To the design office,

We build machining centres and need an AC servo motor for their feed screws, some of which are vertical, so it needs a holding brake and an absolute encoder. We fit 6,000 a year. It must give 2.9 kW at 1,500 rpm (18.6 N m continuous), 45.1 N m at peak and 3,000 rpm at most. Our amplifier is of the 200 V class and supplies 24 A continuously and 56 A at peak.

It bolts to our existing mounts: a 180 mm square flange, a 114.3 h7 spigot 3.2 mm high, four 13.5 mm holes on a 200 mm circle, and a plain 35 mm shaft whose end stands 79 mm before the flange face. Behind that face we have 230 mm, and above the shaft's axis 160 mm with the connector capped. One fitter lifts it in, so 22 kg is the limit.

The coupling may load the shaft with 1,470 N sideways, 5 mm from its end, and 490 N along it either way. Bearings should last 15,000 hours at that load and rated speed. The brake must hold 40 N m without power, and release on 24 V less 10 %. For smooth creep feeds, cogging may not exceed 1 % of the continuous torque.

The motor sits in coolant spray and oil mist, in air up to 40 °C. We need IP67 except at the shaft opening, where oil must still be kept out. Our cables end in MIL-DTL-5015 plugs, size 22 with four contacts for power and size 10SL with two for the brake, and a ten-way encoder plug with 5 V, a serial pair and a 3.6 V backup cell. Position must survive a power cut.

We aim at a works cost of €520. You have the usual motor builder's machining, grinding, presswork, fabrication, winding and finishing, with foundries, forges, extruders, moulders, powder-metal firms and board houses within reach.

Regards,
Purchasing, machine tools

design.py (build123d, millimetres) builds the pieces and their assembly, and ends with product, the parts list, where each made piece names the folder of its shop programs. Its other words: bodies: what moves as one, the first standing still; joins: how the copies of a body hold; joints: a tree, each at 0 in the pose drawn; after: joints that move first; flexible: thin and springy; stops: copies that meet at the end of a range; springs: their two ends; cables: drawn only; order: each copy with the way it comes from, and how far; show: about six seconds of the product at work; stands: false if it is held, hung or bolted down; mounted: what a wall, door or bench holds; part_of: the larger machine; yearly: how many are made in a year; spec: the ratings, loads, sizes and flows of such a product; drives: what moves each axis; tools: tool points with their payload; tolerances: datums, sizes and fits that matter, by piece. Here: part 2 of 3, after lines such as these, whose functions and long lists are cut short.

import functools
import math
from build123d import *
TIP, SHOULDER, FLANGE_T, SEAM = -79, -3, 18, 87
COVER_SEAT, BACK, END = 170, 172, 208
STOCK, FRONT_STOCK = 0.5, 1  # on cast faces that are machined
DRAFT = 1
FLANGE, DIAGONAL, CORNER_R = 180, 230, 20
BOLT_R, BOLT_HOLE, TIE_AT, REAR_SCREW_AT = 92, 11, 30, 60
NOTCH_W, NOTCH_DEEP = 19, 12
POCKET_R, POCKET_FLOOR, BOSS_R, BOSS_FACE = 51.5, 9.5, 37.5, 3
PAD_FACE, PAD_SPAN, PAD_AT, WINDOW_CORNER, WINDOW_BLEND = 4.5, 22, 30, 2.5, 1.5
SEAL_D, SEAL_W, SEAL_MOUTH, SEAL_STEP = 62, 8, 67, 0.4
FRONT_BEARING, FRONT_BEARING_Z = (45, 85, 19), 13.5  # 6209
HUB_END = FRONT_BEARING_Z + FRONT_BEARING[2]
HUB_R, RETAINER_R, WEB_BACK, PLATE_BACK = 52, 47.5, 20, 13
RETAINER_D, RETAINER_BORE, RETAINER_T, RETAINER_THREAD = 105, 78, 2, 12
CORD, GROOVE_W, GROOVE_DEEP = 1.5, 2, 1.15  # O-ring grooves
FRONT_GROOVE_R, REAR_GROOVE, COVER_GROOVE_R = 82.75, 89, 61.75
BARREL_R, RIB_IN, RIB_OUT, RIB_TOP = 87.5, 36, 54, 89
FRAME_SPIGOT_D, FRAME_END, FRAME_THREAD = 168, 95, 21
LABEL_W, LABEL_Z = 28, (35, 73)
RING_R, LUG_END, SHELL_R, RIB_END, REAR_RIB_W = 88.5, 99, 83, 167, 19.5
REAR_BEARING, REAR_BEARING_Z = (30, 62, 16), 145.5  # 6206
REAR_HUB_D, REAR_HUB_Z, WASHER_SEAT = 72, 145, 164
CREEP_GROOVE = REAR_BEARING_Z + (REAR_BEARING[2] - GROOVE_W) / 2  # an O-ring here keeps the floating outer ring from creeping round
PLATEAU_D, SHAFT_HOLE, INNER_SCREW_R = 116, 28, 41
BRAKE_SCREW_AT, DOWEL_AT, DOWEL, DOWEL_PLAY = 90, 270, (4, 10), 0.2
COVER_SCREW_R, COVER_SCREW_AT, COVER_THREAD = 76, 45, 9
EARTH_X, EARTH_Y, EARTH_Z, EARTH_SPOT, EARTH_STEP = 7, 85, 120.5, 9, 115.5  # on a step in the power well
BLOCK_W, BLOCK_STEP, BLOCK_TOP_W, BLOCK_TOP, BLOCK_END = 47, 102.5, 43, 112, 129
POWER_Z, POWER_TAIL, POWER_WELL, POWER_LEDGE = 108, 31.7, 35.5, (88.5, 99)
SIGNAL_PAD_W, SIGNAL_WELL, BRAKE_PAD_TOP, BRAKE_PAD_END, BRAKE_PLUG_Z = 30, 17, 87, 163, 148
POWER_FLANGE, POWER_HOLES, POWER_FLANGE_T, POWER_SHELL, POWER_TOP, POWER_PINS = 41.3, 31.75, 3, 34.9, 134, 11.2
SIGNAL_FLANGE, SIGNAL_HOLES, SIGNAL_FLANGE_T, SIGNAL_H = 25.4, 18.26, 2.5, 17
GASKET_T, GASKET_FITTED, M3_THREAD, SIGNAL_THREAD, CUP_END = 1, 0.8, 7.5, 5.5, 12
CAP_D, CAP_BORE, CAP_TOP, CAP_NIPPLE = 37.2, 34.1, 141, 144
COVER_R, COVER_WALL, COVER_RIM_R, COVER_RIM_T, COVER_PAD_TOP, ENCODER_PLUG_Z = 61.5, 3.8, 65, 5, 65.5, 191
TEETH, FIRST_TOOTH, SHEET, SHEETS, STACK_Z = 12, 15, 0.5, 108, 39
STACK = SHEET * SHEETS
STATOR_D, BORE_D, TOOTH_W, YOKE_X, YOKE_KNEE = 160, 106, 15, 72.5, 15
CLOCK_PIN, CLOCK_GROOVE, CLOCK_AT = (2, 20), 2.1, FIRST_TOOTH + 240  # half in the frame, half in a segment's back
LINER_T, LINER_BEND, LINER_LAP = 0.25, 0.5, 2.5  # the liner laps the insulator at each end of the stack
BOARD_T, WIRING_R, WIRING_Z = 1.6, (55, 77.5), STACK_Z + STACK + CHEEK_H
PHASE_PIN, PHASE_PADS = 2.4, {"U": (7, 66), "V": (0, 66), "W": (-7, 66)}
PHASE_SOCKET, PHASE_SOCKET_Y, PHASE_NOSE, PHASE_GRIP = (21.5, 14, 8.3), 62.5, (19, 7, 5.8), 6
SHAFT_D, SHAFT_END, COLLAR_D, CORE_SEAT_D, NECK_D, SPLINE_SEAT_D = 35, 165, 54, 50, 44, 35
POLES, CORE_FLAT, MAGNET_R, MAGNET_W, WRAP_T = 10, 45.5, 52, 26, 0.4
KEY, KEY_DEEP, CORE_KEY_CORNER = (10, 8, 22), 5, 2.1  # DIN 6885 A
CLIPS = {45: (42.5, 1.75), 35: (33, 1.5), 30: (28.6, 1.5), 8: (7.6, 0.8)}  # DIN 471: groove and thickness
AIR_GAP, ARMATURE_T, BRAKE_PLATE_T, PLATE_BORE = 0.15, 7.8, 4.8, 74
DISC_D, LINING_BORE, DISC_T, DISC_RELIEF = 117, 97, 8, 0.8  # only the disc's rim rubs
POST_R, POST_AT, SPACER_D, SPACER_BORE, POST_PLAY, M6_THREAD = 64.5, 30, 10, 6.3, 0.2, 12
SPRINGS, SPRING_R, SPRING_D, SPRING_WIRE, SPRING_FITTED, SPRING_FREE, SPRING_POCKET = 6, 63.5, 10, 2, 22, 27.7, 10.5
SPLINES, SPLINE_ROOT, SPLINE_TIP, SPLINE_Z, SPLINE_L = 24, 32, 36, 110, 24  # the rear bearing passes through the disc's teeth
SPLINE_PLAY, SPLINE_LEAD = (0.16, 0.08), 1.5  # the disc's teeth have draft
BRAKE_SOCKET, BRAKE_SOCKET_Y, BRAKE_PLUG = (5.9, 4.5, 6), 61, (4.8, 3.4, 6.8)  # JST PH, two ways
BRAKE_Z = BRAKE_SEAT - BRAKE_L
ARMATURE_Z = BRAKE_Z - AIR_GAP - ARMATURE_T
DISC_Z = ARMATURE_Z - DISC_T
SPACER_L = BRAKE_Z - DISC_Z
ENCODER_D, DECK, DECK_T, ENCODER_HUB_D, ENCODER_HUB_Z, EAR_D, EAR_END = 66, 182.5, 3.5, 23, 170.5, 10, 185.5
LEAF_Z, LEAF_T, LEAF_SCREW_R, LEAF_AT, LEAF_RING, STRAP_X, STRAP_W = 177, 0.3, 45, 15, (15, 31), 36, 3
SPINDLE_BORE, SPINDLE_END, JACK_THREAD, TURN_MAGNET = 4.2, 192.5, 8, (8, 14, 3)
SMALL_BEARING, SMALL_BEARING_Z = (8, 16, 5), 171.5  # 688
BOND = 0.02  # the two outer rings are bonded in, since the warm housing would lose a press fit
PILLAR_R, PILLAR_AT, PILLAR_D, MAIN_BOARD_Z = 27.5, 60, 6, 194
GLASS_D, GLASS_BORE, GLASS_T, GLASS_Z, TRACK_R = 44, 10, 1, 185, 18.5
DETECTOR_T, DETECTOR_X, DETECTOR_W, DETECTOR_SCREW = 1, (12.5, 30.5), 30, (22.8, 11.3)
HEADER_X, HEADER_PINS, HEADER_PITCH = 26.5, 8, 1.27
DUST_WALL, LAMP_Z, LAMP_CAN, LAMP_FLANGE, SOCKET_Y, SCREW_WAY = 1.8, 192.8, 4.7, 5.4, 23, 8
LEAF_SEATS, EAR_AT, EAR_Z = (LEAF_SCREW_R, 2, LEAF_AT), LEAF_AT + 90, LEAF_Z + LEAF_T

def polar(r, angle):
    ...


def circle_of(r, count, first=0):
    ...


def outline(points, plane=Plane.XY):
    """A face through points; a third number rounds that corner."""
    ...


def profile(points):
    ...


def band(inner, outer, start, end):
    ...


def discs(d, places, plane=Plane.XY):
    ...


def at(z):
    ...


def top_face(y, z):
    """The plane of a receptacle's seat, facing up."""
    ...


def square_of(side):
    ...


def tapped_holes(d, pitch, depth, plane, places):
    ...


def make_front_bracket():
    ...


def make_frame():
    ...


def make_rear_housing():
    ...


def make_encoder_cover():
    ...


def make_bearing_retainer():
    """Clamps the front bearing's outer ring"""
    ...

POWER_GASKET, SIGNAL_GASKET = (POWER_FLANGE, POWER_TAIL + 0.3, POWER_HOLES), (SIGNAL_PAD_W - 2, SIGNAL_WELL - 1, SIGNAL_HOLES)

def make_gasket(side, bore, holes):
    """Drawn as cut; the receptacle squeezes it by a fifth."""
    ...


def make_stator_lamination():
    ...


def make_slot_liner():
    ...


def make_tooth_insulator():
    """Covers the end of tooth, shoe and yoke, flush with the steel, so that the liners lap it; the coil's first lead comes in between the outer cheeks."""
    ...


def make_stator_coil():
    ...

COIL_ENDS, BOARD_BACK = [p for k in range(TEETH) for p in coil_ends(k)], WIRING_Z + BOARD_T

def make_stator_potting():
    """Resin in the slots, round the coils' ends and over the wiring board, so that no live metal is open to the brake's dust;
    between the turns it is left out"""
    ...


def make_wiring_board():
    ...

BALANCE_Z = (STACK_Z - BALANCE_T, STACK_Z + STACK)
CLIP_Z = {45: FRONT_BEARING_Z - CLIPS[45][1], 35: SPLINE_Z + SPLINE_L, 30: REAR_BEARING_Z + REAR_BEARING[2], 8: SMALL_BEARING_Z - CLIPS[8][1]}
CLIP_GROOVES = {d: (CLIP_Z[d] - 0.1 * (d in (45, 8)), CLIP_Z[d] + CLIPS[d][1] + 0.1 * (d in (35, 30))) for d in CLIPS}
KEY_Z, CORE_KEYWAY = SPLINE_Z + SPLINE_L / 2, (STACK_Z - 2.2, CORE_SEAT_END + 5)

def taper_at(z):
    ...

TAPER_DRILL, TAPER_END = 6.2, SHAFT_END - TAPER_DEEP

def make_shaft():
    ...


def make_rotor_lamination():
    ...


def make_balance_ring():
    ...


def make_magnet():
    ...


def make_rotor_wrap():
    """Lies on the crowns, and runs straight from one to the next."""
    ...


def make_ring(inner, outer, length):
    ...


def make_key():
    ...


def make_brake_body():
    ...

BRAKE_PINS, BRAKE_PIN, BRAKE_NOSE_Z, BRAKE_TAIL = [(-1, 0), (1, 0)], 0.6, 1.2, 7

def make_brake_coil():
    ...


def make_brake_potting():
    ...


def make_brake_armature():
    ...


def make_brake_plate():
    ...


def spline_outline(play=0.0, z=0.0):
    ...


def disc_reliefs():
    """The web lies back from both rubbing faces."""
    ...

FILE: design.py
def friction_disc_moulding():
    with BuildPart() as moulding:
        extrude(discs(DISC_D, [(0, 0)]), DISC_T + STOCK, taper=DRAFT)
        loft([spline_outline(SPLINE_PLAY[0], DISC_RELIEF), spline_outline(SPLINE_PLAY[1], DISC_T - DISC_RELIEF)], ruled=True, mode=Mode.SUBTRACT)
        for relief in disc_reliefs():
            revolve(relief, Axis.Z, mode=Mode.SUBTRACT)
    return moulding.part


def make_friction_disc():
    """Faced to thickness, since it sets the air gap with the armature and the spacers."""
    with BuildPart() as disc:
        add(friction_disc_moulding())
        split(bisect_by=at(DISC_T), keep=Keep.BOTTOM)
    return disc.part


def hub_bore(d=SPLINE_SEAT_D):
    with BuildSketch() as sketch:
        Circle(d / 2)
        Rectangle(KEY[0] + 0.05, SPLINE_SEAT_D / 2 - KEY_DEEP + KEY[1] + 0.3, align=(Align.CENTER, Align.MIN))
    return sketch.sketch


def make_brake_hub(bore=SPLINE_SEAT_D):
    with BuildPart() as hub:
        extrude(spline_outline(), SPLINE_L, dir=(0, 0, 1))
        extrude(hub_bore(bore), SPLINE_L, dir=(0, 0, 1), mode=Mode.SUBTRACT)
        for z, way in ((0, 1), (SPLINE_L, -1)):
            revolve(profile([(0, z), (SPLINE_SEAT_D / 2 + 0.8, z), (SPLINE_SEAT_D / 2 + 0.15, z + way * 0.65), (0, z + way * 0.65)]), Axis.Z,
                    mode=Mode.SUBTRACT)
        # the teeth's rear ends lead the disc on; a flat keeps the punch's edge blunt
        land = SPLINE_L - SPLINE_LEAD
        revolve(profile([(SPLINE_ROOT + 1, SPLINE_L), (SPLINE_TIP - 0.3, land), (SPLINE_TIP + 1, land), (SPLINE_TIP + 1, SPLINE_L)]), Axis.Z, mode=Mode.SUBTRACT)
    return hub.part


# ================================================================ Encoder
BEARINGS_END = SMALL_BEARING_Z + 2 * SMALL_BEARING[2]
DETECTOR_SCREWS = [(DETECTOR_SCREW[0], y * DETECTOR_SCREW[1]) for y in (-1, 1)]
HEADER_PLACES = [(HEADER_X, HEADER_PITCH * (k - (HEADER_PINS - 1) / 2)) for k in range(HEADER_PINS)]
HEADER_NETS = ["GND", "SIN_N", "COS_N", "COS_S", "SIN_S", "COS_M", "SIN_M", "+3V3"]
LAMP_LEADS = [(TRACK_R, -1.27), (TRACK_R, 1.27)]


def deck_relief():
    """Keeps the metal off the detector board's pins and vias."""
    with BuildPart() as relief:
        with BuildSketch(at(DECK)):
            with Locations((sum(DETECTOR_X) / 2, 0)):
                RectangleRounded(DETECTOR_X[1] - DETECTOR_X[0] - 3.5, 15, 3)
        extrude(amount=-1, taper=10)
    return relief.part


EARS, SMALL_BORE_R = circle_of(LEAF_SCREW_R, 2, EAR_AT), (SMALL_BEARING[1] + BOND) / 2


@functools.cache
def encoder_housing_casting():
    hub, bore = ENCODER_HUB_D / 2, SMALL_BEARING[1] / 2 - STOCK
    with BuildPart() as casting:
        with BuildSketch(at(DECK)) as deck:
            Circle(ENCODER_D / 2)
            with PolarLocations(LEAF_SCREW_R - 9, 2, EAR_AT):
                SlotCenterToCenter(18, EAR_D + 0.5)
            fillet([v for v in deck.vertices() if abs(math.hypot(v.X, v.Y) - ENCODER_D / 2) < 0.01 and abs(v.Y) > 1], 4)
        extrude(amount=-DECK_T, taper=2)
        extrude(discs(EAR_D, EARS, at(DECK - 1)), EAR_Z - STOCK - DECK + 1, taper=2)
        extrude(discs(EAR_D, EARS, at(DECK)), EAR_END - DECK, taper=3)
        revolve(profile([(0, ENCODER_HUB_Z), (hub, ENCODER_HUB_Z), (hub + 0.3, DECK - DECK_T, 1.5), (hub + 3, DECK - DECK_T), (hub + 3, DECK), (0, DECK)]), Axis.Z)
        extrude(discs(PILLAR_D + 0.8, circle_of(PILLAR_R, 3, PILLAR_AT), at(DECK)), MAIN_BOARD_Z - DECK, taper=2)
        revolve(profile([(0, ENCODER_HUB_Z), (bore, ENCODER_HUB_Z), (bore - 0.4, BEARINGS_END - STOCK), (bore - 0.6, DECK), (0, DECK)]), Axis.Z, mode=Mode.SUBTRACT)
        add(deck_relief(), mode=Mode.SUBTRACT)
    return casting.part


def make_encoder_housing():
    """Rides on its own two bearings; the leaf keeps it from turning."""
    bore = SMALL_BORE_R
    with BuildPart() as housing:
        add(encoder_housing_casting())
        extrude(discs(EAR_D, EARS, at(EAR_Z)), -STOCK, mode=Mode.SUBTRACT)
        revolve(profile([(0, ENCODER_HUB_Z), (bore + 0.5, ENCODER_HUB_Z), (bore, ENCODER_HUB_Z + 0.5), (bore, BEARINGS_END), (0, BEARINGS_END)]), Axis.Z,
                mode=Mode.SUBTRACT)
        extrude(discs(4, EARS, at(EAR_Z)), EAR_END - EAR_Z, mode=Mode.SUBTRACT)
        extrude(discs(2, DETECTOR_SCREWS, at(DECK)), -DECK_T, mode=Mode.SUBTRACT)
        add(tapped_holes(3, 0.5, M3_THREAD, at(MAIN_BOARD_Z), circle_of(PILLAR_R, 3, PILLAR_AT)), mode=Mode.SUBTRACT)
    return housing.part


SPINDLE_TIGHT, GLASS_PLAY, MAGNET_PLAY = 0.007, 0.03, 0.1  # the k5 seat of the two small bearings, and the room for glue
SPINDLE_R, SPIGOT_R, TURN_MAGNET_Z = (SMALL_BEARING[0] + SPINDLE_TIGHT) / 2, (GLASS_BORE - GLASS_PLAY) / 2, SPINDLE_END - TURN_MAGNET[2]
NOSE_Z, JOURNAL_Z, GLASS_SEAT_R, TURN_SEAT_R = TAPER_END + 1, SHAFT_END + 2, 9, (TURN_MAGNET[0] - MAGNET_PLAY) / 2
SPINDLE_FRONT = [(taper_at(NOSE_Z)[0] - 0.3, NOSE_Z), taper_at(NOSE_Z + 0.3), taper_at(JOURNAL_Z - 0.5), (SPINDLE_R, JOURNAL_Z), (SPINDLE_R, BEARINGS_END),
                 (SPINDLE_R + 1.2, BEARINGS_END), (SPINDLE_R + 1.2, GLASS_Z - 1.5), (GLASS_SEAT_R, GLASS_Z - 1.5)]
SPINDLE_REAR = [(TURN_SEAT_R - 0.3, SPINDLE_END), (TURN_SEAT_R, SPINDLE_END - 0.3), (TURN_SEAT_R, TURN_MAGNET_Z), (SPIGOT_R - 0.4, TURN_MAGNET_Z),
                (SPIGOT_R, TURN_MAGNET_Z - 0.6), (SPIGOT_R, GLASS_Z), (GLASS_SEAT_R, GLASS_Z)]


def make_encoder_shaft():
    """Its nose is a 1 in 10 taper, drawn into the motor shaft by a screw through it.
    With a long M4 set screw in that screw's place to push on, a screw in the M5 thread at its back jacks it off."""
    with BuildPart() as shaft:
        revolve(profile([(SPINDLE_BORE / 2, NOSE_Z), *SPINDLE_FRONT, *SPINDLE_REAR[::-1], (SPINDLE_BORE / 2, SPINDLE_END)]), Axis.Z)
        revolve(band(CLIPS[8][0] / 2, 8, *CLIP_GROOVES[8]), Axis.Z, mode=Mode.SUBTRACT)
        extrude(discs(5, [(0, 0)], at(SPINDLE_END)), -JACK_THREAD, mode=Mode.SUBTRACT)
    return shaft.part


def leaf_outline():
    """A ring with four tangent straps: two go to the rear housing, and the two across them to the encoder.
    It is stiff in torsion, and gives to the shaft's run-out and by 1.5 each way along the axis."""
    reach = math.sqrt(LEAF_SCREW_R ** 2 - STRAP_X ** 2)
    inner, outer, pad = STRAP_X - STRAP_W / 2, STRAP_X + STRAP_W / 2, EAR_D / 2 - 0.5
    strap = outline([(LEAF_RING[0], -16), (outer, -16, 4), (outer, reach - pad - 2, 1), (STRAP_X + pad, reach - pad, 1), (STRAP_X + pad, reach + pad, 4),
                     (STRAP_X - pad, reach + pad, 4), (STRAP_X - pad, reach - pad, 1), (inner, reach - pad - 2, 1), (inner, -4, 1.5), (LEAF_RING[0], -4)])
    with BuildSketch() as sketch:
        Circle(LEAF_RING[1])
        with PolarLocations(0, 4, LEAF_AT - math.degrees(math.atan2(reach, STRAP_X))):
            add(strap)
        fillet([v for v in sketch.vertices() if abs(math.hypot(v.X, v.Y) - LEAF_RING[1]) < 0.01 and abs(v.Y) > 0.01], 1.5)
        Circle(LEAF_RING[0], mode=Mode.SUBTRACT)
        with PolarLocations(LEAF_SCREW_R, 4, LEAF_AT):
            Circle(4.5 / 2, mode=Mode.SUBTRACT)
    return sketch.sketch


def make_encoder_leaf():
    with BuildPart() as leaf:
        extrude(leaf_outline(), LEAF_T, dir=(0, 0, 1))
    return leaf.part


DUST_H, SHELF_T, LAMP_TUBE = MAIN_BOARD_Z - DECK, 1.6, 8.6


def make_dust_ring():
    """Closes the room round the glass disc; its shelf holds the lamp over the track and lets the header pass."""
    outer, lamp_seat = ENCODER_D / 2, LAMP_Z - DECK - 0.4
    with BuildPart() as ring:
        revolve(profile([(outer - DUST_WALL + 0.1, 0), (outer - 0.2, 0), (outer, DUST_H), (outer - DUST_WALL - 0.1, DUST_H)]), Axis.Z)
        with BuildSketch(at(DUST_H)):
            with Locations((TRACK_R + 9, 0)):
                SlotCenterToCenter(12, 18)
            Circle(outer - 1, mode=Mode.INTERSECT)
            with Locations((HEADER_X, 0)):
                Rectangle(3.4, 12, mode=Mode.SUBTRACT)
        extrude(amount=-SHELF_T)
        extrude(discs(LAMP_TUBE, [(TRACK_R, 0)], at(DUST_H)), GLASS_Z + GLASS_T + 1 - MAIN_BOARD_Z, taper=DRAFT)
        extrude(discs(LAMP_FLANGE + 0.4, [(TRACK_R, 0)], at(DUST_H)), lamp_seat - DUST_H, taper=DRAFT, mode=Mode.SUBTRACT)
        extrude(discs(LAMP_CAN + 0.2, [(TRACK_R, 0)], at(lamp_seat)), -lamp_seat, taper=0.6, mode=Mode.SUBTRACT)
    return ring.part


def detector_outline():
    with BuildSketch() as sketch:
        with Locations((DETECTOR_X[0], 0)):
            Rectangle(DETECTOR_X[1], DETECTOR_W, align=(Align.MIN, Align.CENTER))
        Circle(DETECTOR_X[1], mode=Mode.INTERSECT)
    return sketch.sketch


def make_detector_board():
    with BuildPart() as board:
        extrude(detector_outline(), DETECTOR_T, dir=(0, 0, 1))
        extrude(discs(2.2, DETECTOR_SCREWS), DETECTOR_T, mode=Mode.SUBTRACT)
        extrude(discs(0.65, HEADER_PLACES), DETECTOR_T, mode=Mode.SUBTRACT)
    return board.part


def make_encoder_board():
    with BuildPart() as board:
        extrude(discs(ENCODER_D, [(0, 0)]), BOARD_T)
        for d, places in ((3.2, circle_of(PILLAR_R, 3, PILLAR_AT)), (0.65, HEADER_PLACES), (0.8, LAMP_LEADS), (SCREW_WAY, [(0, 0)])):
            extrude(discs(d, places), BOARD_T, mode=Mode.SUBTRACT)
    return board.part


# ================================================================ Bought parts
SOCKET_HEADS = {4: (7, 3), 6: (10, 5), 10: (16, 8)}  # ISO 4762: head and key
BUTTON_HEADS = {4: (7.6, 2.2, 2.5), 5: (9.5, 2.75, 3), 6: (10.5, 3.3, 4)}  # ISO 7380: head, height and key
PAN_HEADS = {2: (4, 1.6), 3: (5.6, 2.4), 4: (8, 3.1)}  # ISO 7045: head and height


def shank(d, length):
    return [(0, -length), (0.42 * d, -length), (d / 2, 0.08 * d - length), (d / 2, 0)]


def make_cap_screw(d, length):
    head, key = SOCKET_HEADS[d]
    with BuildPart() as screw:
        revolve(profile([*shank(d, length), (head / 2, 0), (head / 2, d, 0.09 * d), (0, d)]), Axis.Z)
        with BuildSketch(at(d)):
            RegularPolygon(key / 2, 6, major_radius=False)
        extrude(amount=-0.55 * d, mode=Mode.SUBTRACT)
    return screw.part


def make_button_screw(d, length):
    head, height, key = BUTTON_HEADS[d]
    with BuildPart() as screw:
        revolve(profile([*shank(d, length), (head / 2, 0), (head / 2, 0.4), (0.36 * head, height, 0.5 * d), (0, height)]), Axis.Z)
        with BuildSketch(at(height)):
            RegularPolygon(key / 2, 6, major_radius=False)
        extrude(amount=-0.6 * height, mode=Mode.SUBTRACT)
    return screw.part


def make_pan_screw(d, length):
    head, height = PAN_HEADS[d]
    with BuildPart() as screw:
        revolve(profile([*shank(d, length), (head / 2, 0), (head / 2, height, 0.55 * height), (0, height)]), Axis.Z)
        with BuildSketch(at(height)):
            Rectangle(0.5 * head, 0.2 * d)
            Rectangle(0.2 * d, 0.5 * head)
        extrude(amount=-0.55 * height, mode=Mode.SUBTRACT)
    return screw.part


def make_bearing_ring(size, outer):
    """The outer ring, drawn as one with its seals and balls, or the inner ring"""
    bore, outside, width = size[0] / 2, size[1] / 2, size[2]
    split, land, edge = bore + 0.32 * (outside - bore), bore + 0.75 * (outside - bore), 0.058 * width
    race = [(split, 0.3 * width), (split - 0.1 * (outside - bore), width / 2, 0.15 * width), (split, 0.7 * width)]
    with BuildPart() as ring:
        if outer:
            revolve(profile([(split + 0.03, 0.4), (land, 0.4), (land, 0), (outside, 0, edge), (outside, width, edge), (land, width), (land, width - 0.4),
                             (split + 0.03, width - 0.4),
                             *[(r + 0.03, *rest) for r, *rest in race[::-1]]]), Axis.Z)
        else:
            revolve(profile([(bore, 0, edge), (split, 0), *race, (split, width), (bore, width, edge)]), Axis.Z)
    return ring.part


def make_circlip(d):
    groove, thick = CLIPS[d]
    width = 0.075 * d + 0.7
    with BuildPart() as clip:
        with BuildSketch():
            with Locations((0, 0.25 * width)):
                Circle(groove / 2 + width)
            with Locations(*[polar(groove / 2 + 0.75 * width, 270 + a) for a in (-14, 14)]):
                Circle(0.7 * width)
                Circle(0.28 * width, mode=Mode.SUBTRACT)
            Circle(groove / 2, mode=Mode.SUBTRACT)
            Polygon((0, 0), polar(d, 264), polar(d, 276), align=None, mode=Mode.SUBTRACT)
        extrude(amount=thick)
    return clip.part


def make_oil_seal():
    """DIN 3760 A 45 x 62 x 8, its open side toward the machine."""
    lip, case = FRONT_BEARING[0] / 2, SEAL_D / 2
    with BuildPart() as seal:
        revolve(profile([(case, 0.6), (case, SEAL_W - 0.6), (case - 0.6, SEAL_W), (lip + 1, SEAL_W), (lip + 1, 5), (lip - 0.2, 2.4), (lip + 0.8, 1),
                         (lip + 2.8, 1, 0.6), (lip + 3, 3.4),
                         (lip + 2.4, 4.4), (lip + 2.6, 6, 0.5), (case - 2, 6, 0.8), (case - 1.8, 0), (case - 0.5, 0)]), Axis.Z)
    return seal.part


def make_o_ring(bore):
    with BuildPart() as ring:
        Torus((bore + CORD) / 2, CORD / 2)
    return ring.part


WAVE_H = WASHER_SEAT - REAR_BEARING_Z - REAR_BEARING[2]


def make_wave_washer(thick=0.6, waves=4):
    """Drawn 0.2 into the bearing and the housing, on which it presses."""
    rise, steps = (WAVE_H + 0.4 - thick) / 2, 12 * waves
    with BuildPart() as washer:
        for half in (0, steps // 2):
            sections = []
            for k in range(half, half + steps // 2 + 1):
                z = WAVE_H / 2 + rise * math.cos(2 * math.pi * waves * k / steps)
                sections.append(band(REAR_BEARING[1] / 2 - 5, REAR_BEARING[1] / 2 - 0.5, z - thick / 2, z + thick / 2).rotate(Axis.Z, 360 * k / steps))
            loft(sections)
    return washer.part


def make_receptacle(flange, holes, thick, shell, height, tail, pin_d, pins):
    """Box-mounting receptacle: flange on z = 0, threaded shell with its key above, solder cups below."""
    with BuildPart() as receptacle:
        with BuildSketch():
            RectangleRounded(flange, flange, 3)
            with Locations(*square_of(holes)):
                Circle(1.6, mode=Mode.SUBTRACT)
        extrude(amount=thick)
        revolve(profile([(0, -8), (tail / 2, -8), (tail / 2, thick), (shell / 2, thick), (shell / 2, height - 0.8), (shell / 2 - 0.8, height),
                         (shell / 2 - 1.8, height), (shell / 2 - 1.8, thick + 2), (0, thick + 2)]), Axis.Z)
        with Locations((0, shell / 2 - 2, thick + 2)):
            Box(1.6, 1.6, height - thick - 3, align=(Align.CENTER, Align.CENTER, Align.MIN))
        extrude(discs(pin_d, pins, at(-CUP_END)), height + CUP_END - 4)
    return receptacle.part


def make_dust_cap():
    """Dipped vinyl cap, stretched over the power receptacle's thread."""
    height, nipple = CAP_TOP - POWER_SEAT - POWER_FLANGE_T, CAP_NIPPLE - POWER_SEAT - POWER_FLANGE_T
    with BuildPart() as cap:
        revolve(profile([(CAP_BORE / 2, 0), (CAP_D / 2 - 0.2, 0), (CAP_D / 2, height - 1, 7), (4.5, height, 8), (1.2, nipple, 1.5), (0, nipple),
                         (0, height - 1.5), (CAP_BORE / 2, height - 2.3, 4.5)]), Axis.Z)
    return cap.part


def make_label():
    with BuildPart() as label:
        revolve(band(BARREL_R, BARREL_R + 0.15, *LABEL_Z), Axis.Z)
        with BuildSketch(top_face(0, sum(LABEL_Z) / 2)):
            RectangleRounded(LABEL_W, LABEL_Z[1] - LABEL_Z[0] - 0.2, 2)
        extrude(amount=FLANGE, mode=Mode.INTERSECT)
    return label.part


EARTH_WASHER_T, EARTH_TERMINAL_T, EARTH_BARREL = 0.5, 0.8, 2.3


def make_earth_terminal():
    with BuildPart() as terminal:
        with BuildSketch():
            Circle(4)
            Rectangle(8, 4.4, align=(Align.MIN, Align.CENTER))
            Circle(2.15, mode=Mode.SUBTRACT)
        extrude(amount=EARTH_TERMINAL_T)
        with Locations(Location((10, 0, EARTH_BARREL), (0, 90, 0))):
            Cylinder(2, 6)
    return terminal.part


def make_lamp():
    """A point source in a TO-46 can, whose lens makes its light parallel."""
    with BuildPart() as lamp:
        revolve(profile([(0, 0), (LAMP_FLANGE / 2, 0), (LAMP_FLANGE / 2, 0.4), (LAMP_CAN / 2, 0.4), (LAMP_CAN / 2, 4.2), (2, 4.2), (1.2, 5.5, 1.5), (0, 5.5)]), Axis.Z)
        extrude(discs(0.45, [(-1.27, 0), (1.27, 0)]), -3.6)
    return lamp.part


def make_dowel(d, length):
    with BuildPart() as dowel:
        revolve(profile([(0, 0), (0.4 * d, 0), (d / 2, 0.1 * d), (d / 2, length - 0.1 * d), (0.4 * d, length), (0, length)]), Axis.Z)
    return dowel.part


def keyed_nose(width, height, plane):
    """A plug's section: one corner is cut off, so that it goes in one way only."""
    x, y = width / 2, height / 2
    return outline([(-x, -y), (x, -y), (x, y - 0.3 * height), (x - 0.3 * height, y), (-x, y)], plane)


PHASE_MOUTH = top_face(PHASE_SOCKET_Y + PHASE_SOCKET[1], PHASE_SOCKET[2] / 2)


def make_phase_socket():
    """Lies on the wiring board, with its mouth toward the power well."""
    with BuildPart() as socket:
        with Locations((0, PHASE_SOCKET_Y, 0)):
            Box(*PHASE_SOCKET, align=(Align.CENTER, Align.MIN, Align.MIN))
        extrude(keyed_nose(PHASE_NOSE[0] + 0.1, PHASE_NOSE[2] + 0.1, PHASE_MOUTH), PHASE_NOSE[1] + 0.2, dir=(0, -1, 0), mode=Mode.SUBTRACT)
        extrude(discs(PHASE_PIN, list(PHASE_PADS.values())), -BOARD_T)
    return socket.part


def make_phase_plug():
    with BuildPart() as plug:
        with BuildSketch(PHASE_MOUTH):
            RectangleRounded(PHASE_SOCKET[0], PHASE_SOCKET[2] - 0.6, 1.5)
        extrude(amount=PHASE_GRIP)
        extrude(keyed_nose(PHASE_NOSE[0], PHASE_NOSE[2], PHASE_MOUTH), PHASE_NOSE[1], dir=(0, -1, 0))
    return plug.part


def make_brake_socket():
    """Stands in the potting of the brake body's lead hole; its pins are drawn as one with the coil's two ends"""
    with BuildPart() as socket:
        Box(*BRAKE_SOCKET, align=(Align.CENTER, Align.CENTER, Align.MIN))
        extrude(keyed_nose(BRAKE_PLUG[0] + 0.1, BRAKE_PLUG[1] + 0.1, at(BRAKE_NOSE_Z)), BRAKE_SOCKET[2], dir=(0, 0, 1), mode=Mode.SUBTRACT)
        extrude(discs(BRAKE_PIN, BRAKE_PINS), -BRAKE_TAIL)
    return socket.part


def make_brake_plug():
    with BuildPart() as plug:
        extrude(keyed_nose(*BRAKE_PLUG[:2], at(BRAKE_NOSE_Z)), BRAKE_PLUG[2], dir=(0, 0, 1))
    return plug.part


def make_header():
    with BuildPart() as header:
        with Locations((HEADER_X, 0, DETECTOR_T)):
            Box(2.2, HEADER_PINS * HEADER_PITCH, DUST_H - DETECTOR_T, align=(Align.CENTER, Align.CENTER, Align.MIN))
        extrude(discs(0.5, HEADER_PLACES, at(0.2)), DUST_H + BOARD_T + 0.6)
    return header.part


SOCKET, PLUG = (10.75, 4.05, 4.25), (8.8, 5.5, 3)  # JST GH, six ways, side entry


def make_encoder_socket():
    with BuildPart() as socket:
        Box(*SOCKET, align=(Align.CENTER, Align.MIN, Align.MIN))
        with Locations((0, 1, 0.6)):
            Box(PLUG[0] + 0.1, PLUG[1], PLUG[2] + 0.1, align=(Align.CENTER, Align.MIN, Align.MIN), mode=Mode.SUBTRACT)
    return socket.part


def make_encoder_plug():
    with BuildPart() as plug:
        with Locations((0, 1, 0.65)):
            Box(*PLUG, align=(Align.CENTER, Align.MIN, Align.MIN))
    return plug.part


# ================================================================ Assembly
MOTOR = Location(Plane((0, 0, FLANGE / 2), x_dir=(-1, 0, 0), z_dir=(0, 1, 0)))
POWER_SEAT = BLOCK_TOP + GASKET_FITTED
POWER_CONTACTS, BRAKE_CONTACTS = square_of(POWER_PINS), [(-2, 0), (2, 0)]
ENCODER_CONTACTS = circle_of(4.6, 8, 22.5) + circle_of(1.5, 2)


def on(z, turn=0, xy=(0, 0)):
    return MOTOR * Pos(*xy, z) * Rot(0, 0, turn)


def facing_front(z, turn=0, xy=(0, 0)):
    return on(z, turn, xy) * Rot(180, 0, 0)


def on_top(y, z, xy=(0, 0)):
    return MOTOR * top_face(y, z).location * Pos(*xy)


def spot(x, y, z):
    return [round(v, 3) for v in (MOTOR * Pos(x, y, z)).position]


TOOTH_ANGLES = [FIRST_TOOTH + 360 * k / TEETH for k in range(TEETH)]
SIGNAL_SEATS = ((BRAKE_PAD_TOP, BRAKE_PLUG_Z), (COVER_PAD_TOP, ENCODER_PLUG_Z))

if __name__ == "__main__":
    stator_lamination, rotor_lamination, liner, insulator, coil = make_stator_lamination(), make_rotor_lamination(), make_slot_liner(), make_tooth_insulator(), make_stator_coil()
    magnet, balance_ring, signal_gasket = make_magnet(), make_balance_ring(), make_gasket(*SIGNAL_GASKET)
    spring, spacer = make_ring(SPRING_D - 2 * SPRING_WIRE, SPRING_D, SPRING_FITTED), make_ring(SPACER_BORE, SPACER_D, SPACER_L)
    small_outer, small_inner = make_bearing_ring(SMALL_BEARING, True), make_bearing_ring(SMALL_BEARING, False)
    tie_bolt, rear_screw, retainer_screw, receptacle_screw = make_cap_screw(10, 90), make_cap_screw(10, 30), make_button_screw(5, 12), make_pan_screw(3, 10)
    plate_screw, brake_screw, leaf_screw, cover_screw = make_button_screw(6, 30), make_button_screw(6, 16), make_button_screw(4, 8), make_cap_screw(4, 12)
    small_screw, detector_screw = make_pan_screw(3, 8), make_pan_screw(2, 4)
    power_receptacle = make_receptacle(POWER_FLANGE, POWER_HOLES, POWER_FLANGE_T, POWER_SHELL, POWER_TOP - POWER_SEAT, POWER_TAIL, 3.6, POWER_CONTACTS)
    brake_receptacle = make_receptacle(SIGNAL_FLANGE, SIGNAL_HOLES, SIGNAL_FLANGE_T, 15.9, SIGNAL_H, SIGNAL_WELL - 1.5, 1.6, BRAKE_CONTACTS)
    encoder_receptacle = make_receptacle(SIGNAL_FLANGE, SIGNAL_HOLES, SIGNAL_FLANGE_T, 18, SIGNAL_H, SIGNAL_WELL - 1.5, 1, ENCODER_CONTACTS)
    assembly = Compound(children=[
        on(0) * make_front_bracket(),  # Front bracket-1
        on(0) * make_frame(),  # Frame-1
        on(0) * make_rear_housing(),  # Rear housing-1
        on(0) * make_encoder_cover(),  # Encoder cover-1
        *[facing_front(NOTCH_DEEP, 20, p) * tie_bolt for p in circle_of(BOLT_R, 4, TIE_AT)],  # Tie bolt
        *[on(LUG_END, 0, p) * rear_screw for p in circle_of(BOLT_R, 4, REAR_SCREW_AT)],  # Rear screw
        *[on(COVER_SEAT + COVER_RIM_T, 0, p) * cover_screw for p in circle_of(COVER_SCREW_R, 4, COVER_SCREW_AT)],  # Cover screw
        on(FLANGE_T - GROOVE_DEEP / 2) * make_o_ring(2 * FRONT_GROOVE_R - CORD),  # Front O-ring-1
        on(REAR_GROOVE + GROOVE_W / 2) * make_o_ring(FRAME_SPIGOT_D - 2 * GROOVE_DEEP - 0.35),  # Rear O-ring-1
        on(COVER_SEAT - GROOVE_DEEP / 2) * make_o_ring(2 * COVER_GROOVE_R - CORD),  # Cover O-ring-1
        on(CREEP_GROOVE + GROOVE_W / 2) * make_o_ring(REAR_BEARING[1] + GROOVE_DEEP - CORD),  # Bearing O-ring-1
        on(BOSS_FACE) * make_oil_seal(),  # Oil seal-1
        on(0) * make_label(),  # Rating label-1
        on(FRONT_BEARING_Z) * make_bearing_ring(FRONT_BEARING, True),  # Front bearing outer ring-1
        on(FRONT_BEARING_Z) * make_bearing_ring(FRONT_BEARING, False),  # Front bearing inner ring-1
        on(HUB_END) * make_bearing_retainer(),  # Bearing retainer-1
        *[on(HUB_END + RETAINER_T, 0, p) * retainer_screw for p in circle_of(RETAINER_R, 3, PAD_AT)],  # Retainer screw, thread lock
        on(REAR_BEARING_Z) * make_bearing_ring(REAR_BEARING, True),  # Rear bearing outer ring-1
        on(REAR_BEARING_Z) * make_bearing_ring(REAR_BEARING, False),  # Rear bearing inner ring-1
        on(WASHER_SEAT - WAVE_H) * make_wave_washer(),  # Wave washer-1
        *[on(STACK_Z + SHEET * k, a) * stator_lamination for a in TOOTH_ANGLES for k in range(SHEETS)],  # Stator lamination
        *[place * liner for a in TOOTH_ANGLES for place in (on(STACK_Z - LINER_LAP, a), facing_front(STACK_Z + STACK + LINER_LAP, a))],  # Slot liner
        *[place * insulator for a in TOOTH_ANGLES for place in (facing_front(STACK_Z, a), on(STACK_Z + STACK, a))],  # Tooth insulator
        *[on(STACK_Z, a) * coil for a in TOOTH_ANGLES],  # Stator coil
        on(0) * make_stator_potting(),  # Stator potting-1
        on(WIRING_Z) * make_wiring_board(),  # Wiring board-1
        on(BOARD_BACK) * make_phase_socket(),  # Phase socket-1
        on(BOARD_BACK) * make_phase_plug(),  # Phase plug-1

        on(STACK_Z, 0, polar(STATOR_D / 2, CLOCK_AT)) * make_dowel(*CLOCK_PIN),  # Stator pin-1
        on(0) * make_shaft(),  # Shaft-1
        *[on(STACK_Z + SHEET * k) * rotor_lamination for k in range(SHEETS)],  # Rotor lamination
        *[on(z) * balance_ring for z in BALANCE_Z],  # Balance ring
        *[on(STACK_Z, 360 * k / POLES) * magnet for k in range(POLES)],  # Rotor magnet
        on(STACK_Z) * make_rotor_wrap(),  # Rotor wrap-1
        on(CLIP_Z[45]) * make_circlip(45),  # Front circlip-1
        on(CLIP_Z[35]) * make_circlip(35),  # Hub circlip-1
        on(CLIP_Z[30]) * make_circlip(30),  # Rear circlip-1
        on_top(SPLINE_SEAT_D / 2 - KEY_DEEP, KEY_Z) * make_key(),  # Hub key-1
        on(SPLINE_Z) * make_brake_hub(),  # Brake hub-1
        on(DISC_Z) * make_friction_disc(),  # Friction disc-1
        on(BRAKE_Z) * make_brake_body(),  # Brake body-1
        on(BRAKE_Z) * make_brake_coil(),  # Brake coil-1
        on(BRAKE_Z) * make_brake_potting(),  # Brake potting-1
        on_top(BRAKE_SOCKET_Y, BRAKE_PLUG_Z) * make_brake_socket(),  # Brake socket-1
        on_top(BRAKE_SOCKET_Y, BRAKE_PLUG_Z) * make_brake_plug(),  # Brake plug-1
        on(BACK - DOWEL[1], 0, polar(INNER_SCREW_R, DOWEL_AT)) * make_dowel(*DOWEL),  # Brake dowel-1
        *[on(BRAKE_Z - AIR_GAP, 0, p) * spring for p in circle_of(SPRING_R, SPRINGS)],  # Brake spring
        on(ARMATURE_Z) * make_brake_armature(),  # Brake armature-1
        *[on(DISC_Z, 0, p) * spacer for p in circle_of(POST_R, 3, POST_AT)],  # Brake spacer
        on(DISC_Z - BRAKE_PLATE_T) * make_brake_plate(),  # Brake plate-1
        *[facing_front(DISC_Z - BRAKE_PLATE_T, 0, p) * plate_screw for p in circle_of(POST_R, 3, POST_AT)],  # Brake plate screw, thread lock
        *[on(BACK, 0, p) * brake_screw for p in circle_of(INNER_SCREW_R, 3, BRAKE_SCREW_AT)],  # Brake screw, thread lock
        on(LEAF_Z) * make_encoder_leaf(),  # Encoder leaf-1
        on(0) * make_encoder_housing(),  # Encoder housing-1
        *[place * leaf_screw for place in (*[facing_front(LEAF_Z, 0, p) for p in EARS], *[on(EAR_Z, 0, p) for p in circle_of(*LEAF_SEATS)])],  # Leaf screw, thread lock
        on(SPINDLE_END) * make_cap_screw(4, 50),  # Encoder screw, thread lock-1
        *[on(SMALL_BEARING_Z + SMALL_BEARING[2] * k) * small_outer for k in range(2)],  # Encoder bearing outer ring
        *[on(SMALL_BEARING_Z + SMALL_BEARING[2] * k) * small_inner for k in range(2)],  # Encoder bearing inner ring
        on(0) * make_encoder_shaft(),  # Encoder shaft-1
        on(CLIP_Z[8]) * make_circlip(8),  # Encoder circlip-1
        on(GLASS_Z) * make_ring(GLASS_BORE, GLASS_D, GLASS_T),  # Encoder disc-1
        on(TURN_MAGNET_Z) * make_ring(*TURN_MAGNET),  # Turn magnet-1
        on(DECK) * make_detector_board(),  # Detector board-1
        *[on(DECK + DETECTOR_T, 0, p) * detector_screw for p in DETECTOR_SCREWS],  # Detector screw, thread lock
        on(DECK) * make_header(),  # Board header-1
        on(DECK) * make_dust_ring(),  # Dust ring-1
        facing_front(LAMP_Z, 90, (TRACK_R, 0)) * make_lamp(),  # Encoder LED-1
        on(MAIN_BOARD_Z) * make_encoder_board(),  # Encoder board-1
        *[on(MAIN_BOARD_Z + BOARD_T, 0, p) * small_screw for p in circle_of(PILLAR_R, 3, PILLAR_AT)],  # Board screw, thread lock
        on(MAIN_BOARD_Z + BOARD_T, 0, (0, SOCKET_Y)) * make_encoder_socket(),  # Encoder socket-1
        on(MAIN_BOARD_Z + BOARD_T, 0, (0, SOCKET_Y)) * make_encoder_plug(),  # Encoder plug-1
        on_top(EARTH_Y, EARTH_Z, (EARTH_X, 0)) * make_ring(4.3, 8, EARTH_WASHER_T),  # Earth washer-1
        on_top(EARTH_Y + EARTH_WASHER_T, EARTH_Z, (EARTH_X, 0)) * Rot(0, 0, 180) * make_earth_terminal(),  # Earth terminal-1
        on_top(EARTH_Y + EARTH_WASHER_T + EARTH_TERMINAL_T, EARTH_Z, (EARTH_X, 0)) * make_pan_screw(4, 8),  # Earth screw-1
        on_top(BLOCK_TOP, POWER_Z) * make_gasket(*POWER_GASKET),  # Power gasket-1
        *[on_top(y, z) * signal_gasket for y, z in SIGNAL_SEATS],  # Signal gasket
        on_top(POWER_SEAT, POWER_Z) * power_receptacle,  # Power receptacle-1
        on_top(BRAKE_PAD_TOP + GASKET_FITTED, BRAKE_PLUG_Z) * brake_receptacle,  # Brake receptacle-1
        on_top(COVER_PAD_TOP + GASKET_FITTED, ENCODER_PLUG_Z) * encoder_receptacle,  # Encoder receptacle-1
        *[on_top(POWER_SEAT + POWER_FLANGE_T, POWER_Z, p) * receptacle_screw for p in square_of(POWER_HOLES)],  # Power receptacle screw
        *[on_top(y + GASKET_FITTED + SIGNAL_FLANGE_T, z, p) * small_screw for y, z in SIGNAL_SEATS for p in square_of(SIGNAL_HOLES)],  # Signal receptacle screw
        on_top(POWER_SEAT + POWER_FLANGE_T, POWER_Z) * make_dust_cap(),  # Dust cap-1
    ])


# ================================================================ Product
FRONT, REAR, UP = [0, -1, 0], [0, 1, 0], [0, 0, 1]


def copies(name, count, first=1):
    return [f"{name}-{first + k}" for k in range(count)]


def made(name, material, finish, **more):
    return {name: {"folder": name.lower().replace(" ", "_"), "material": material, "finish": finish, **more}}


def put(names, way=None, travel=0, **more):
    return {"put": [names] if isinstance(names, str) else names, **({"from": way, "travel": travel} if way else {}), **more}


def outward(angle):
    x, y = polar(1, angle)
    return [round(-x, 4), 0, round(y, 4)]


def segment_steps(k):
    """The liners are sprung in from the segment's two open sides."""
    sheets = copies("Stator lamination", SHEETS, SHEETS * k + 1)
    return [put(sheets[0]), *[put(name, REAR, 1) for name in sheets[1:]],
            *[put(name, outward(TOOTH_ANGLES[k] + side), 14) for name, side in zip(copies("Slot liner", 2, 2 * k + 1), (120, -120))],
            put(f"Tooth insulator-{2 * k + 1}", FRONT, 5), put(f"Tooth insulator-{2 * k + 2}", REAR, 5), put(f"Stator coil-{k + 1}", in_place="wound")]


def segment_joins(k):
    """The frame's shrink fit carries the torque; a film of epoxy, brushed on the stator first, fills it for the heat."""
    sheets, coil = copies("Stator lamination", SHEETS, SHEETS * k + 1), f"Stator coil-{k + 1}"
    return [*[[a, b, "glue"] for a, b in zip(sheets, sheets[1:])], [sheets[0], "Frame-1", "glue"], [coil, "Stator potting-1", "glue"],
            *[[name, sheets[SHEETS // 2], "glue"] for name in copies("Slot liner", 2, 2 * k + 1)],
            [f"Tooth insulator-{2 * k + 1}", sheets[0], "glue"], [f"Tooth insulator-{2 * k + 2}", sheets[-1], "glue"],
            *[[coil, name, "linked"] for name in copies("Tooth insulator", 2, 2 * k + 1)], [coil, "Wiring board-1", "solder"]]


def lead(d, colour, heading, *points):
    """A wire through points in the motor's own axes; it starts along heading, and rises into a receptacle's solder cup."""
    chords = [(Vector(b) - Vector(a)).normalized() for a, b in zip(points, points[1:])]
    headings = [Vector(heading), *((a + b).normalized() for a, b in zip(chords, chords[1:])), Vector(RISING)]
    return {"d": d, "finish": f"{colour} plastic",
            "through": [["frame", spot(*p), [round(v, 3) for v in (-h.X, h.Z, h.Y)]] for p, h in zip(points, headings)]}


def thickness(r, size, within):
    """The tolerance of one size between two plane faces."""
    return {"general": "ISO 2768-mK", "datums": [[r, 0, 0]], "features": [{"at": [r, 0, size], "place": within}]}


def cup(seat, z, contact):
    """The end of a contact's solder cup under a receptacle."""
    return contact[0], seat + GASKET_FITTED - CUP_END, z - contact[1]


ROTOR_SHEETS, MAGNETS = copies("Rotor lamination", SHEETS), copies("Rotor magnet", POLES)
RISING = (0, 1, 0)
PLUG_Z, PHASE_EXIT = MAIN_BOARD_Z + BOARD_T + 2.15, (PHASE_SOCKET_Y + PHASE_SOCKET[1] + PHASE_GRIP, BOARD_BACK + PHASE_SOCKET[2] / 2)
# The leads' slack: each receptacle, and the cover, lifts far enough to reach the plug under it
PHASE_LEADS = {"U": ("red", 1, (10, 91, 105), (6, 90, 94), (-4, 92, 94)), "V": ("white", 0, (9, 94, 108), (11, 93, 96), (2, 94, 93)),
               "W": ("blue", 2, (0, 92, 98), (12, 97, 97), (14, 92, 110))}
EARTH_WAY = ((EARTH_X - 13, EARTH_Y + EARTH_WASHER_T + EARTH_BARREL, EARTH_Z), (-15, 92, 109), (0, 93, 102), (4, 96, 102))
BRAKE_WAY = ((1, BRAKE_SOCKET_Y + BRAKE_NOSE_Z + BRAKE_PLUG[2], BRAKE_PLUG_Z), (2, 74, 144), (9, 75, 138), (19, 71, 141), (19, 71, 151), (8, 72, 153))
ENCODER_PAIRS = {-2.5: ("red", 4, (3, 47, 198), (13, 53, 191), (17, 45, 182), (9, 34, 182), (-2, 42, 191)),
                 0: ("orange", 8, (12, 44, 203), (28, 40, 199), (23, 31, 189), (11, 35, 186), (3, 46, 189)),
                 2.5: ("#58a6e0", 7, (12, 45, 200), (23, 50, 195), (30, 41, 186), (18, 34, 185), (7, 44, 191))}

product = {
    "name": "AC servo motor, 2.9 kW, with holding brake and encoder",
    "yearly": 6000,
    "part_of": "machine tool feed axis",
    "mounted": ["Front bracket-1"],
    "stands": False,
    "pieces": {
        **made("Front bracket", "aluminium A356", "aluminium", inside="#1c1d20 paint"),
        **made("Frame", "aluminium 6063-T6", "#26272b paint"),
        **made("Rear housing", "aluminium A380", "#26272b paint"),
        **made("Encoder cover", "aluminium A380", "#26272b paint"),
        **made("Bearing retainer", "steel DC01", "zinc steel"),
        **made("Power gasket", "rubber NBR", "black rubber"),
        **made("Signal gasket", "rubber NBR", "black rubber"),
        **made("Stator lamination", "electrical steel M400-50A", "steel"),
        **made("Slot liner", "PET", "#efe9d8 plastic", flexible=True),  # class F laminate of polyester film and fleece
        **made("Tooth insulator", "PBT-GF30 V0", "#e8dfc6 plastic"),
        **made("Stator coil", "copper", "copper"),  # enamelled wire of class H
        **made("Wiring board", "FR4", "green plastic"),
        **made("Shaft", "steel C45", "steel"),
        **made("Rotor lamination", "electrical steel M400-50A", "steel"),
        **made("Balance ring", "stainless steel 304", "stainless steel"),
        **made("Brake hub", "sintered steel", "steel"),
        **made("Friction disc", "bakelite", "#7a4630 plastic"),  # resin-bonded friction lining
        **made("Brake body", "mild steel S235", "zinc steel"),
        **made("Brake armature", "mild steel S235", "steel"),
        **made("Brake plate", "mild steel S235", "steel"),
        **made("Brake spacer", "free-cutting steel 11SMnPb30", "blackened steel"),
        **made("Brake spring", "spring steel", "blackened steel"),
        **made("Encoder leaf", "stainless spring steel 301", "stainless steel", flexible=True),
        **made("Encoder housing", "aluminium A380", "aluminium"),
        **made("Encoder shaft", "stainless steel 303", "stainless steel"),
        **made("Dust ring", "PBT-GF30", "black plastic"),
        **made("Detector board", "FR4", "green plastic"),
        **made("Encoder board", "FR4", "green plastic"),
        "Tie bolt": {"bought": "ISO4762 M10x90", "finish": "blackened steel"},
        "Rear screw": {"bought": "ISO4762 M10x30", "finish": "blackened steel"},
        "Cover screw": {"bought": "ISO4762 M4x12", "finish": "blackened steel"},
        "Retainer screw, thread lock": {"bought": "ISO7380 M5x12"},
        "Brake plate screw, thread lock": {"bought": "ISO7380 M6x30"},
        "Brake screw, thread lock": {"bought": "ISO7380 M6x16"},
        "Encoder screw, thread lock": {"bought": "ISO4762 M4x50"},
        "Leaf screw, thread lock": {"bought": "ISO7380 M4x8"},
        "Brake dowel": {"bought": "ISO2338 4x10"},
        "Stator pin": {"bought": "ISO2338 2x20"},
        "Detector screw, thread lock": {"bought": "ISO7045 M2x4"},
        "Board screw, thread lock": {"bought": "ISO7045 M3x8"},
        "Earth screw": {"bought": "ISO7045 M4x8"},
        "Power receptacle screw": {"bought": "ISO7045 M3x10", "finish": "zinc steel"},
        "Signal receptacle screw": {"bought": "ISO7045 M3x8", "finish": "zinc steel"},
        "Front O-ring": {"bought": "ORING 164x1.5", "material": "rubber NBR", "finish": "black rubber"},
        "Rear O-ring": {"bought": "ORING 162x1.5", "material": "rubber NBR", "finish": "black rubber"},
        "Cover O-ring": {"bought": "ORING 122x1.5", "material": "rubber NBR", "finish": "black rubber"},
        "Bearing O-ring": {"bought": "ORING 62x1.5", "material": "rubber FKM", "finish": "black rubber"},
        "Oil seal": {"bought": "radial shaft seal DIN 3760 A 45 x 62 x 8, NBR", "material": "rubber NBR", "finish": "black rubber", "grams": 18},
        "Rating label": {"bought": "self-adhesive polyester label 28 x 38", "material": "PET", "finish": "#ecebe4 plastic", "grams": 0.2},
        "Front bearing outer ring": {"bought": "sealed ball bearing 6209-2RS, 45 x 85 x 19", "material": "steel", "finish": "steel", "grams": 300},
        "Front bearing inner ring": {"bought": "sealed ball bearing 6209-2RS, 45 x 85 x 19", "material": "steel", "finish": "steel", "grams": 125},
        "Rear bearing outer ring": {"bought": "sealed ball bearing 6206-2RS, 30 x 62 x 16", "material": "steel", "finish": "steel", "grams": 142},
        "Rear bearing inner ring": {"bought": "sealed ball bearing 6206-2RS, 30 x 62 x 16", "material": "steel", "finish": "steel", "grams": 58},
        # a matched back-to-back pair with shields, preloaded as its inner rings are pressed together
        "Encoder bearing outer ring": {"bought": "BEARING 688"},
        "Encoder bearing inner ring": {"bought": "BEARING 688"},
        "Wave washer": {"bought": "wave spring washer 61 x 52 x 0.6, four waves, 3.8 free, 180 N at 2.5", "material": "spring steel", "finish": "blackened steel",
                        "grams": 3.8, "flexible": True},
        "Front circlip": {"bought": "circlip DIN 471 45 x 1.75", "material": "spring steel", "finish": "blackened steel", "grams": 7.5, "flexible": True},
        "Hub circlip": {"bought": "circlip DIN 471 35 x 1.5", "material": "spring steel", "finish": "blackened steel", "grams": 4, "flexible": True},
        "Rear circlip": {"bought": "circlip DIN 471 30 x 1.5", "material": "spring steel", "finish": "blackened steel", "grams": 3.3, "flexible": True},
        "Encoder circlip": {"bought": "circlip DIN 471 8 x 0.8", "material": "spring steel", "finish": "blackened steel", "grams": 0.2, "flexible": True},
        "Hub key": {"bought": "parallel key DIN 6885 A 10 x 8 x 22", "material": "steel", "finish": "steel", "grams": 12.5},
        "Rotor magnet": {"bought": "neodymium magnet N42SH, loaf 26 x 6.5 x 54, crown R30", "material": "neodymium", "finish": "nickel", "grams": 58},
        "Rotor wrap": {"bought": "aramid roving in epoxy, wound 0.4 thick", "material": "aramid", "finish": "#d9c56a plastic", "grams": 10,
                       "flexible": True},  # only until it is cured
        "Brake coil": {"bought": "self-bonded brake coil 24 V 18.5 W, 880 turns of enamelled copper wire 0.45", "material": "copper", "finish": "copper",
                       "grams": 403},
        "Stator potting": {"bought": "alumina-filled epoxy potting resin, class F, 2.3 g/cm3", "material": "epoxy resin", "finish": "#b9772a plastic",
                           "grams": 343},
        "Brake potting": {"bought": "epoxy potting resin, class F", "material": "epoxy resin", "finish": "#2a48a8 plastic", "grams": 13},
        "Encoder disc": {"bought": "chrome on glass code disc 44 x 10 x 1, three nonius tracks", "material": "glass", "finish": "clear", "grams": 3.6},
        "Encoder LED": {"bought": "red point-source LED 660 nm 20 mA, TO-46 can with collimating lens", "material": "steel", "finish": "nickel", "grams": 0.3},
        "Turn magnet": {"bought": "neodymium ring magnet N35SH 14 x 8 x 3, magnetised across", "material": "neodymium", "finish": "nickel", "grams": 2.3},
        # the contacts inside the plugs and sockets aren't drawn
        "Phase socket": {"bought": "keyed power socket, 3 poles, right-angle, for boards, 35 A 500 V", "material": "PA6-GF30 V0", "finish": "black plastic", "grams": 6},
        "Phase plug": {"bought": "keyed power plug, 3 poles, for AWG 12, 35 A 500 V", "material": "PA6-GF30 V0", "finish": "black plastic", "grams": 5},
        "Brake socket": {"bought": "JST PH socket B2B-PH-K-S, 2 A", "material": "PA6-GF30", "finish": "#e8e2cf plastic", "grams": 0.1},
        "Brake plug": {"bought": "JST PH plug PHR-2, 2 A", "material": "PA6", "finish": "white plastic", "grams": 0.1},
        "Board header": {"bought": "board stacking header, 8 pins at 1.27, 10.5 high", "material": "PA6-GF30", "finish": "black plastic", "grams": 0.5},
        "Encoder socket": {"bought": "JST GH socket SM06B-GHS-TB", "material": "PA6-GF30", "finish": "#e8e2cf plastic", "grams": 0.2},
        "Encoder plug": {"bought": "JST GH plug GHR-06V-S", "material": "PBT-GF30", "finish": "white plastic", "grams": 0.1},
        "Earth washer": {"bought": "serrated lock washer DIN 6798 A 4.3", "material": "spring steel", "finish": "zinc steel", "grams": 0.1},
        "Earth terminal": {"bought": "ring terminal M4 for 3.5 mm2, tinned copper", "material": "copper", "finish": "tin", "grams": 1},
        # shell, insulating insert and contacts of a receptacle are drawn as one, as are the board header's pins and body
        "Power receptacle": {"bought": "receptacle MS3102E22-22P, 4 pins, 46 A 500 V", "material": "aluminium", "finish": "#222326 paint", "grams": 48},
        "Brake receptacle": {"bought": "receptacle MS3102E10SL-4P, 2 pins, 13 A", "material": "aluminium", "finish": "#222326 paint", "grams": 12},
        "Encoder receptacle": {"bought": "receptacle CM10-R10P, 10 pins, 3 A", "material": "zinc", "finish": "nickel", "grams": 20},
        "Dust cap": {"bought": "soft vinyl dust cap for shell size 22", "material": "TPE", "finish": "#33363d plastic", "grams": 6},
    },
    "bodies": {
        "frame": ["Front bracket-1"],
        # the friction disc also floats along its spline
        "rotor": ["Shaft-1", *ROTOR_SHEETS, *MAGNETS, *copies("Balance ring", 2), "Rotor wrap-1", "Front bearing inner ring-1", "Rear bearing inner ring-1",
                  "Front circlip-1", "Hub circlip-1", "Rear circlip-1", "Hub key-1", "Brake hub-1", "Friction disc-1",
                  "Encoder shaft-1", "Encoder screw, thread lock-1", "Encoder circlip-1", "Encoder disc-1", "Turn magnet-1",
                  *copies("Encoder bearing inner ring", 2)],
        "armature": ["Brake armature-1"],
    },
    "joins": [
        *[join for k in range(TEETH) for join in segment_joins(k)],
        *[[a, b, "glue"] for a, b in zip(ROTOR_SHEETS, ROTOR_SHEETS[1:])],
        *[[magnet, sheet, "glue"] for magnet in MAGNETS for sheet in ROTOR_SHEETS[::SHEETS // 4]],
        *[[magnet, "Rotor wrap-1", "glue"] for magnet in MAGNETS],
        *[[name, "Shaft-1", "press"] for name in (*ROTOR_SHEETS, *copies("Balance ring", 2), "Front bearing inner ring-1", "Rear bearing inner ring-1")],
        *[[name, "Shaft-1", "snap"] for name in ("Front circlip-1", "Hub circlip-1", "Rear circlip-1")],
        ["Oil seal-1", "Front bracket-1", "press"], ["Rating label-1", "Frame-1", "glue"], ["Dust cap-1", "Power receptacle-1", "press"],
        ["Stator potting-1", "Frame-1", "glue"], ["Brake potting-1", "Brake body-1", "glue"], ["Brake coil-1", "Brake potting-1", "glue"],
        *[[name, "Encoder housing-1", "glue"] for name in copies("Encoder bearing outer ring", 2)],
        *[[name, "Encoder shaft-1", "press"] for name in copies("Encoder bearing inner ring", 2)],
        ["Encoder circlip-1", "Encoder shaft-1", "snap"], ["Encoder disc-1", "Encoder shaft-1", "glue"],
        ["Board header-1", "Detector board-1", "solder"], ["Board header-1", "Encoder board-1", "solder"], ["Encoder LED-1", "Encoder board-1", "solder"],
        ["Encoder socket-1", "Encoder board-1", "solder"],
        ["Turn magnet-1", "Encoder shaft-1", "glue"], ["Brake dowel-1", "Rear housing-1", "press"],
        ["Stator pin-1", f"Stator lamination-{SHEETS * TOOTH_ANGLES.index(CLOCK_AT) + 1}", "glue"],
        ["Phase socket-1", "Wiring board-1", "solder"], ["Brake socket-1", "Brake coil-1", "solder"], ["Brake socket-1", "Brake potting-1", "glue"],
        # the plugs' latches aren't drawn
        *[[f"{name} plug-1", f"{name} socket-1", "press"] for name in ("Encoder", "Phase", "Brake")],
    ],
    "joints": [
        {"name": "shaft", "type": "hinge", "on": "frame", "moves": "rotor", "at": spot(0, 0, STACK_Z), "axis": FRONT, "after": {"brake release": AIR_GAP}},
        # six springs close the brake with 1,550 N on two faces at a radius of 53.7: 46 N m at a friction of 0.28, 58 at the lining's usual 0.35;
        # the coil draws the armature back, when hot and on 21.6 V up to a worn gap of 0.3
        {"name": "brake release", "type": "slide", "on": "frame", "moves": "armature", "at": spot(0, 0, ARMATURE_Z), "axis": REAR, "range": [0, AIR_GAP]},
    ],
    "stops": [{"joint": "brake release", "at": 0, "between": ["Brake armature-1", "Friction disc-1"]},
              {"joint": "brake release", "at": AIR_GAP, "between": ["Brake armature-1", "Brake body-1"]}],
    "springs": [{"copy": f"Brake spring-{k + 1}", "from": ["armature", spot(*p, BRAKE_Z - AIR_GAP)],
                 "to": ["frame", spot(*p, BRAKE_Z - AIR_GAP + SPRING_FITTED)]}
                for k, p in enumerate(circle_of(SPRING_R, SPRINGS))],
    "drives": [{"joint": "shaft", "by": ["Stator coil-1", "Rotor magnet-1"], "rated": 18.6, "peak": 45.1, "speed": 18000, "brake": True}],
    "tools": [{"on": "Shaft-1", "at": spot(0, 0, TIP), "payload_kg": 0}],
    # Supplies, all from the servo amplifier in its cabinet, which holds the fuses and the overload and earth-fault trips,
    # whose safe-torque-off input cuts the phases and whose relay drops the brake:
    #   U, V, W: 200 V class PWM, 23.8 A rated, 56 A peak -> power receptacle A, B, C -> red, white and blue leads, fine-stranded AWG 12 in PTFE
    #            -> phase plug -> socket on the wiring board -> twelve coils in star
    #   earth: power receptacle D -> green lead, AWG 12 -> ring terminal under its own screw, on a serrated washer that bites into a bare spot face
    #   brake: 24 V DC, 0.77 A, with its surge suppressor in the cabinet -> brake receptacle -> two yellow leads -> brake plug -> socket -> brake coil
    #   encoder: 5 V, 0.15 A, and RS-485 pair -> encoder receptacle -> twisted pairs -> plug -> encoder board -> lamp and detector board
    #   turn count: 3.6 V backup battery, about 15 microamps -> the third pair -> only the controller and the two magnetic latches on the encoder board
    "cables": [
        *[lead(2.6, colour, RISING, (PHASE_PADS[phase][0], *PHASE_EXIT), *way, cup(BLOCK_TOP, POWER_Z, POWER_CONTACTS[pin]))
          for phase, (colour, pin, *way) in PHASE_LEADS.items()],
        lead(2.6, "green", (-1, 0, 0), *EARTH_WAY, cup(BLOCK_TOP, POWER_Z, POWER_CONTACTS[3])),
        *[lead(1.3, "yellow", RISING, *[(side * x, y, z) for x, y, z in BRAKE_WAY], cup(BRAKE_PAD_TOP, BRAKE_PLUG_Z, contact))
          for side, contact in zip((-1, 1), BRAKE_CONTACTS)],
        *[lead(1.6, colour, RISING, (x, SOCKET_Y + 1 + PLUG[1], PLUG_Z), *way, cup(COVER_PAD_TOP, ENCODER_PLUG_Z, ENCODER_CONTACTS[pin]))
          for x, (colour, pin, *way) in ENCODER_PAIRS.items()],
    ],
    # Steps that add no piece have no word here: the frame (over its epoxy) and the rotor's core go on hot, the frame's spigot is finished over the potted stator,
    # the wrapped rotor is magnetised and balanced, each receptacle comes with its leads and plug on it, the brake is held open on 24 V while the
    # rear end goes on, the encoder screw takes 1.2 N m, and the encoder's zero is stored each time that it is fitted
    "order": [
        *[{"group": f"segment {k + 1}", "steps": segment_steps(k)} for k in range(TEETH)],
        {"group": "wiring", "steps": [put("Wiring board-1"), put("Phase socket-1", REAR, 5)]},
        {"group": "stator", "steps": [
            put("@segment 1"), *[put(f"@segment {k + 2}", outward(a + 90 - 180 / TEETH), 12) for k, a in enumerate(TOOTH_ANGLES[1:-1])],
            put(f"@segment {TEETH}", REAR, 80),
            put("@wiring", REAR, 6), put("Stator pin-1", outward(CLOCK_AT), 5), put("Frame-1", FRONT, 72), put("Stator potting-1", in_place="poured"),
            put("Rear O-ring-1", REAR, 25)]},
        {"group": "core", "steps": [put(ROTOR_SHEETS[0]), *[put(name, REAR, 1) for name in ROTOR_SHEETS[1:]]]},
        {"group": "rotor", "steps": [
            put("Shaft-1"), put("Balance ring-1", REAR, 135), put("@core", REAR, 130), put("Balance ring-2", REAR, 80),
            *[put(name, outward(360 * k / POLES), 10) for k, name in enumerate(MAGNETS)], put("Rotor wrap-1", in_place="wound"),
            put("Hub key-1", UP, 15), put("Brake hub-1", REAR, 60), put("Hub circlip-1", REAR, 35),
            put(["Rear bearing inner ring-1", "Rear bearing outer ring-1"], REAR, 25), put("Rear circlip-1", REAR, 6)]},
        {"group": "brake", "steps": [
            put("Brake body-1"), put("Brake coil-1", FRONT, 30), put("Brake socket-1", UP, 16), put("Brake potting-1", in_place="poured"),
            put(copies("Brake spring", SPRINGS), FRONT, 25), put(copies("Brake spacer", 3), FRONT, 5), put("Brake armature-1", FRONT, 20),
            put("Friction disc-1", FRONT, 12), put("Brake plate-1", FRONT, 5), put(copies("Brake plate screw, thread lock", 3), FRONT, 35)]},
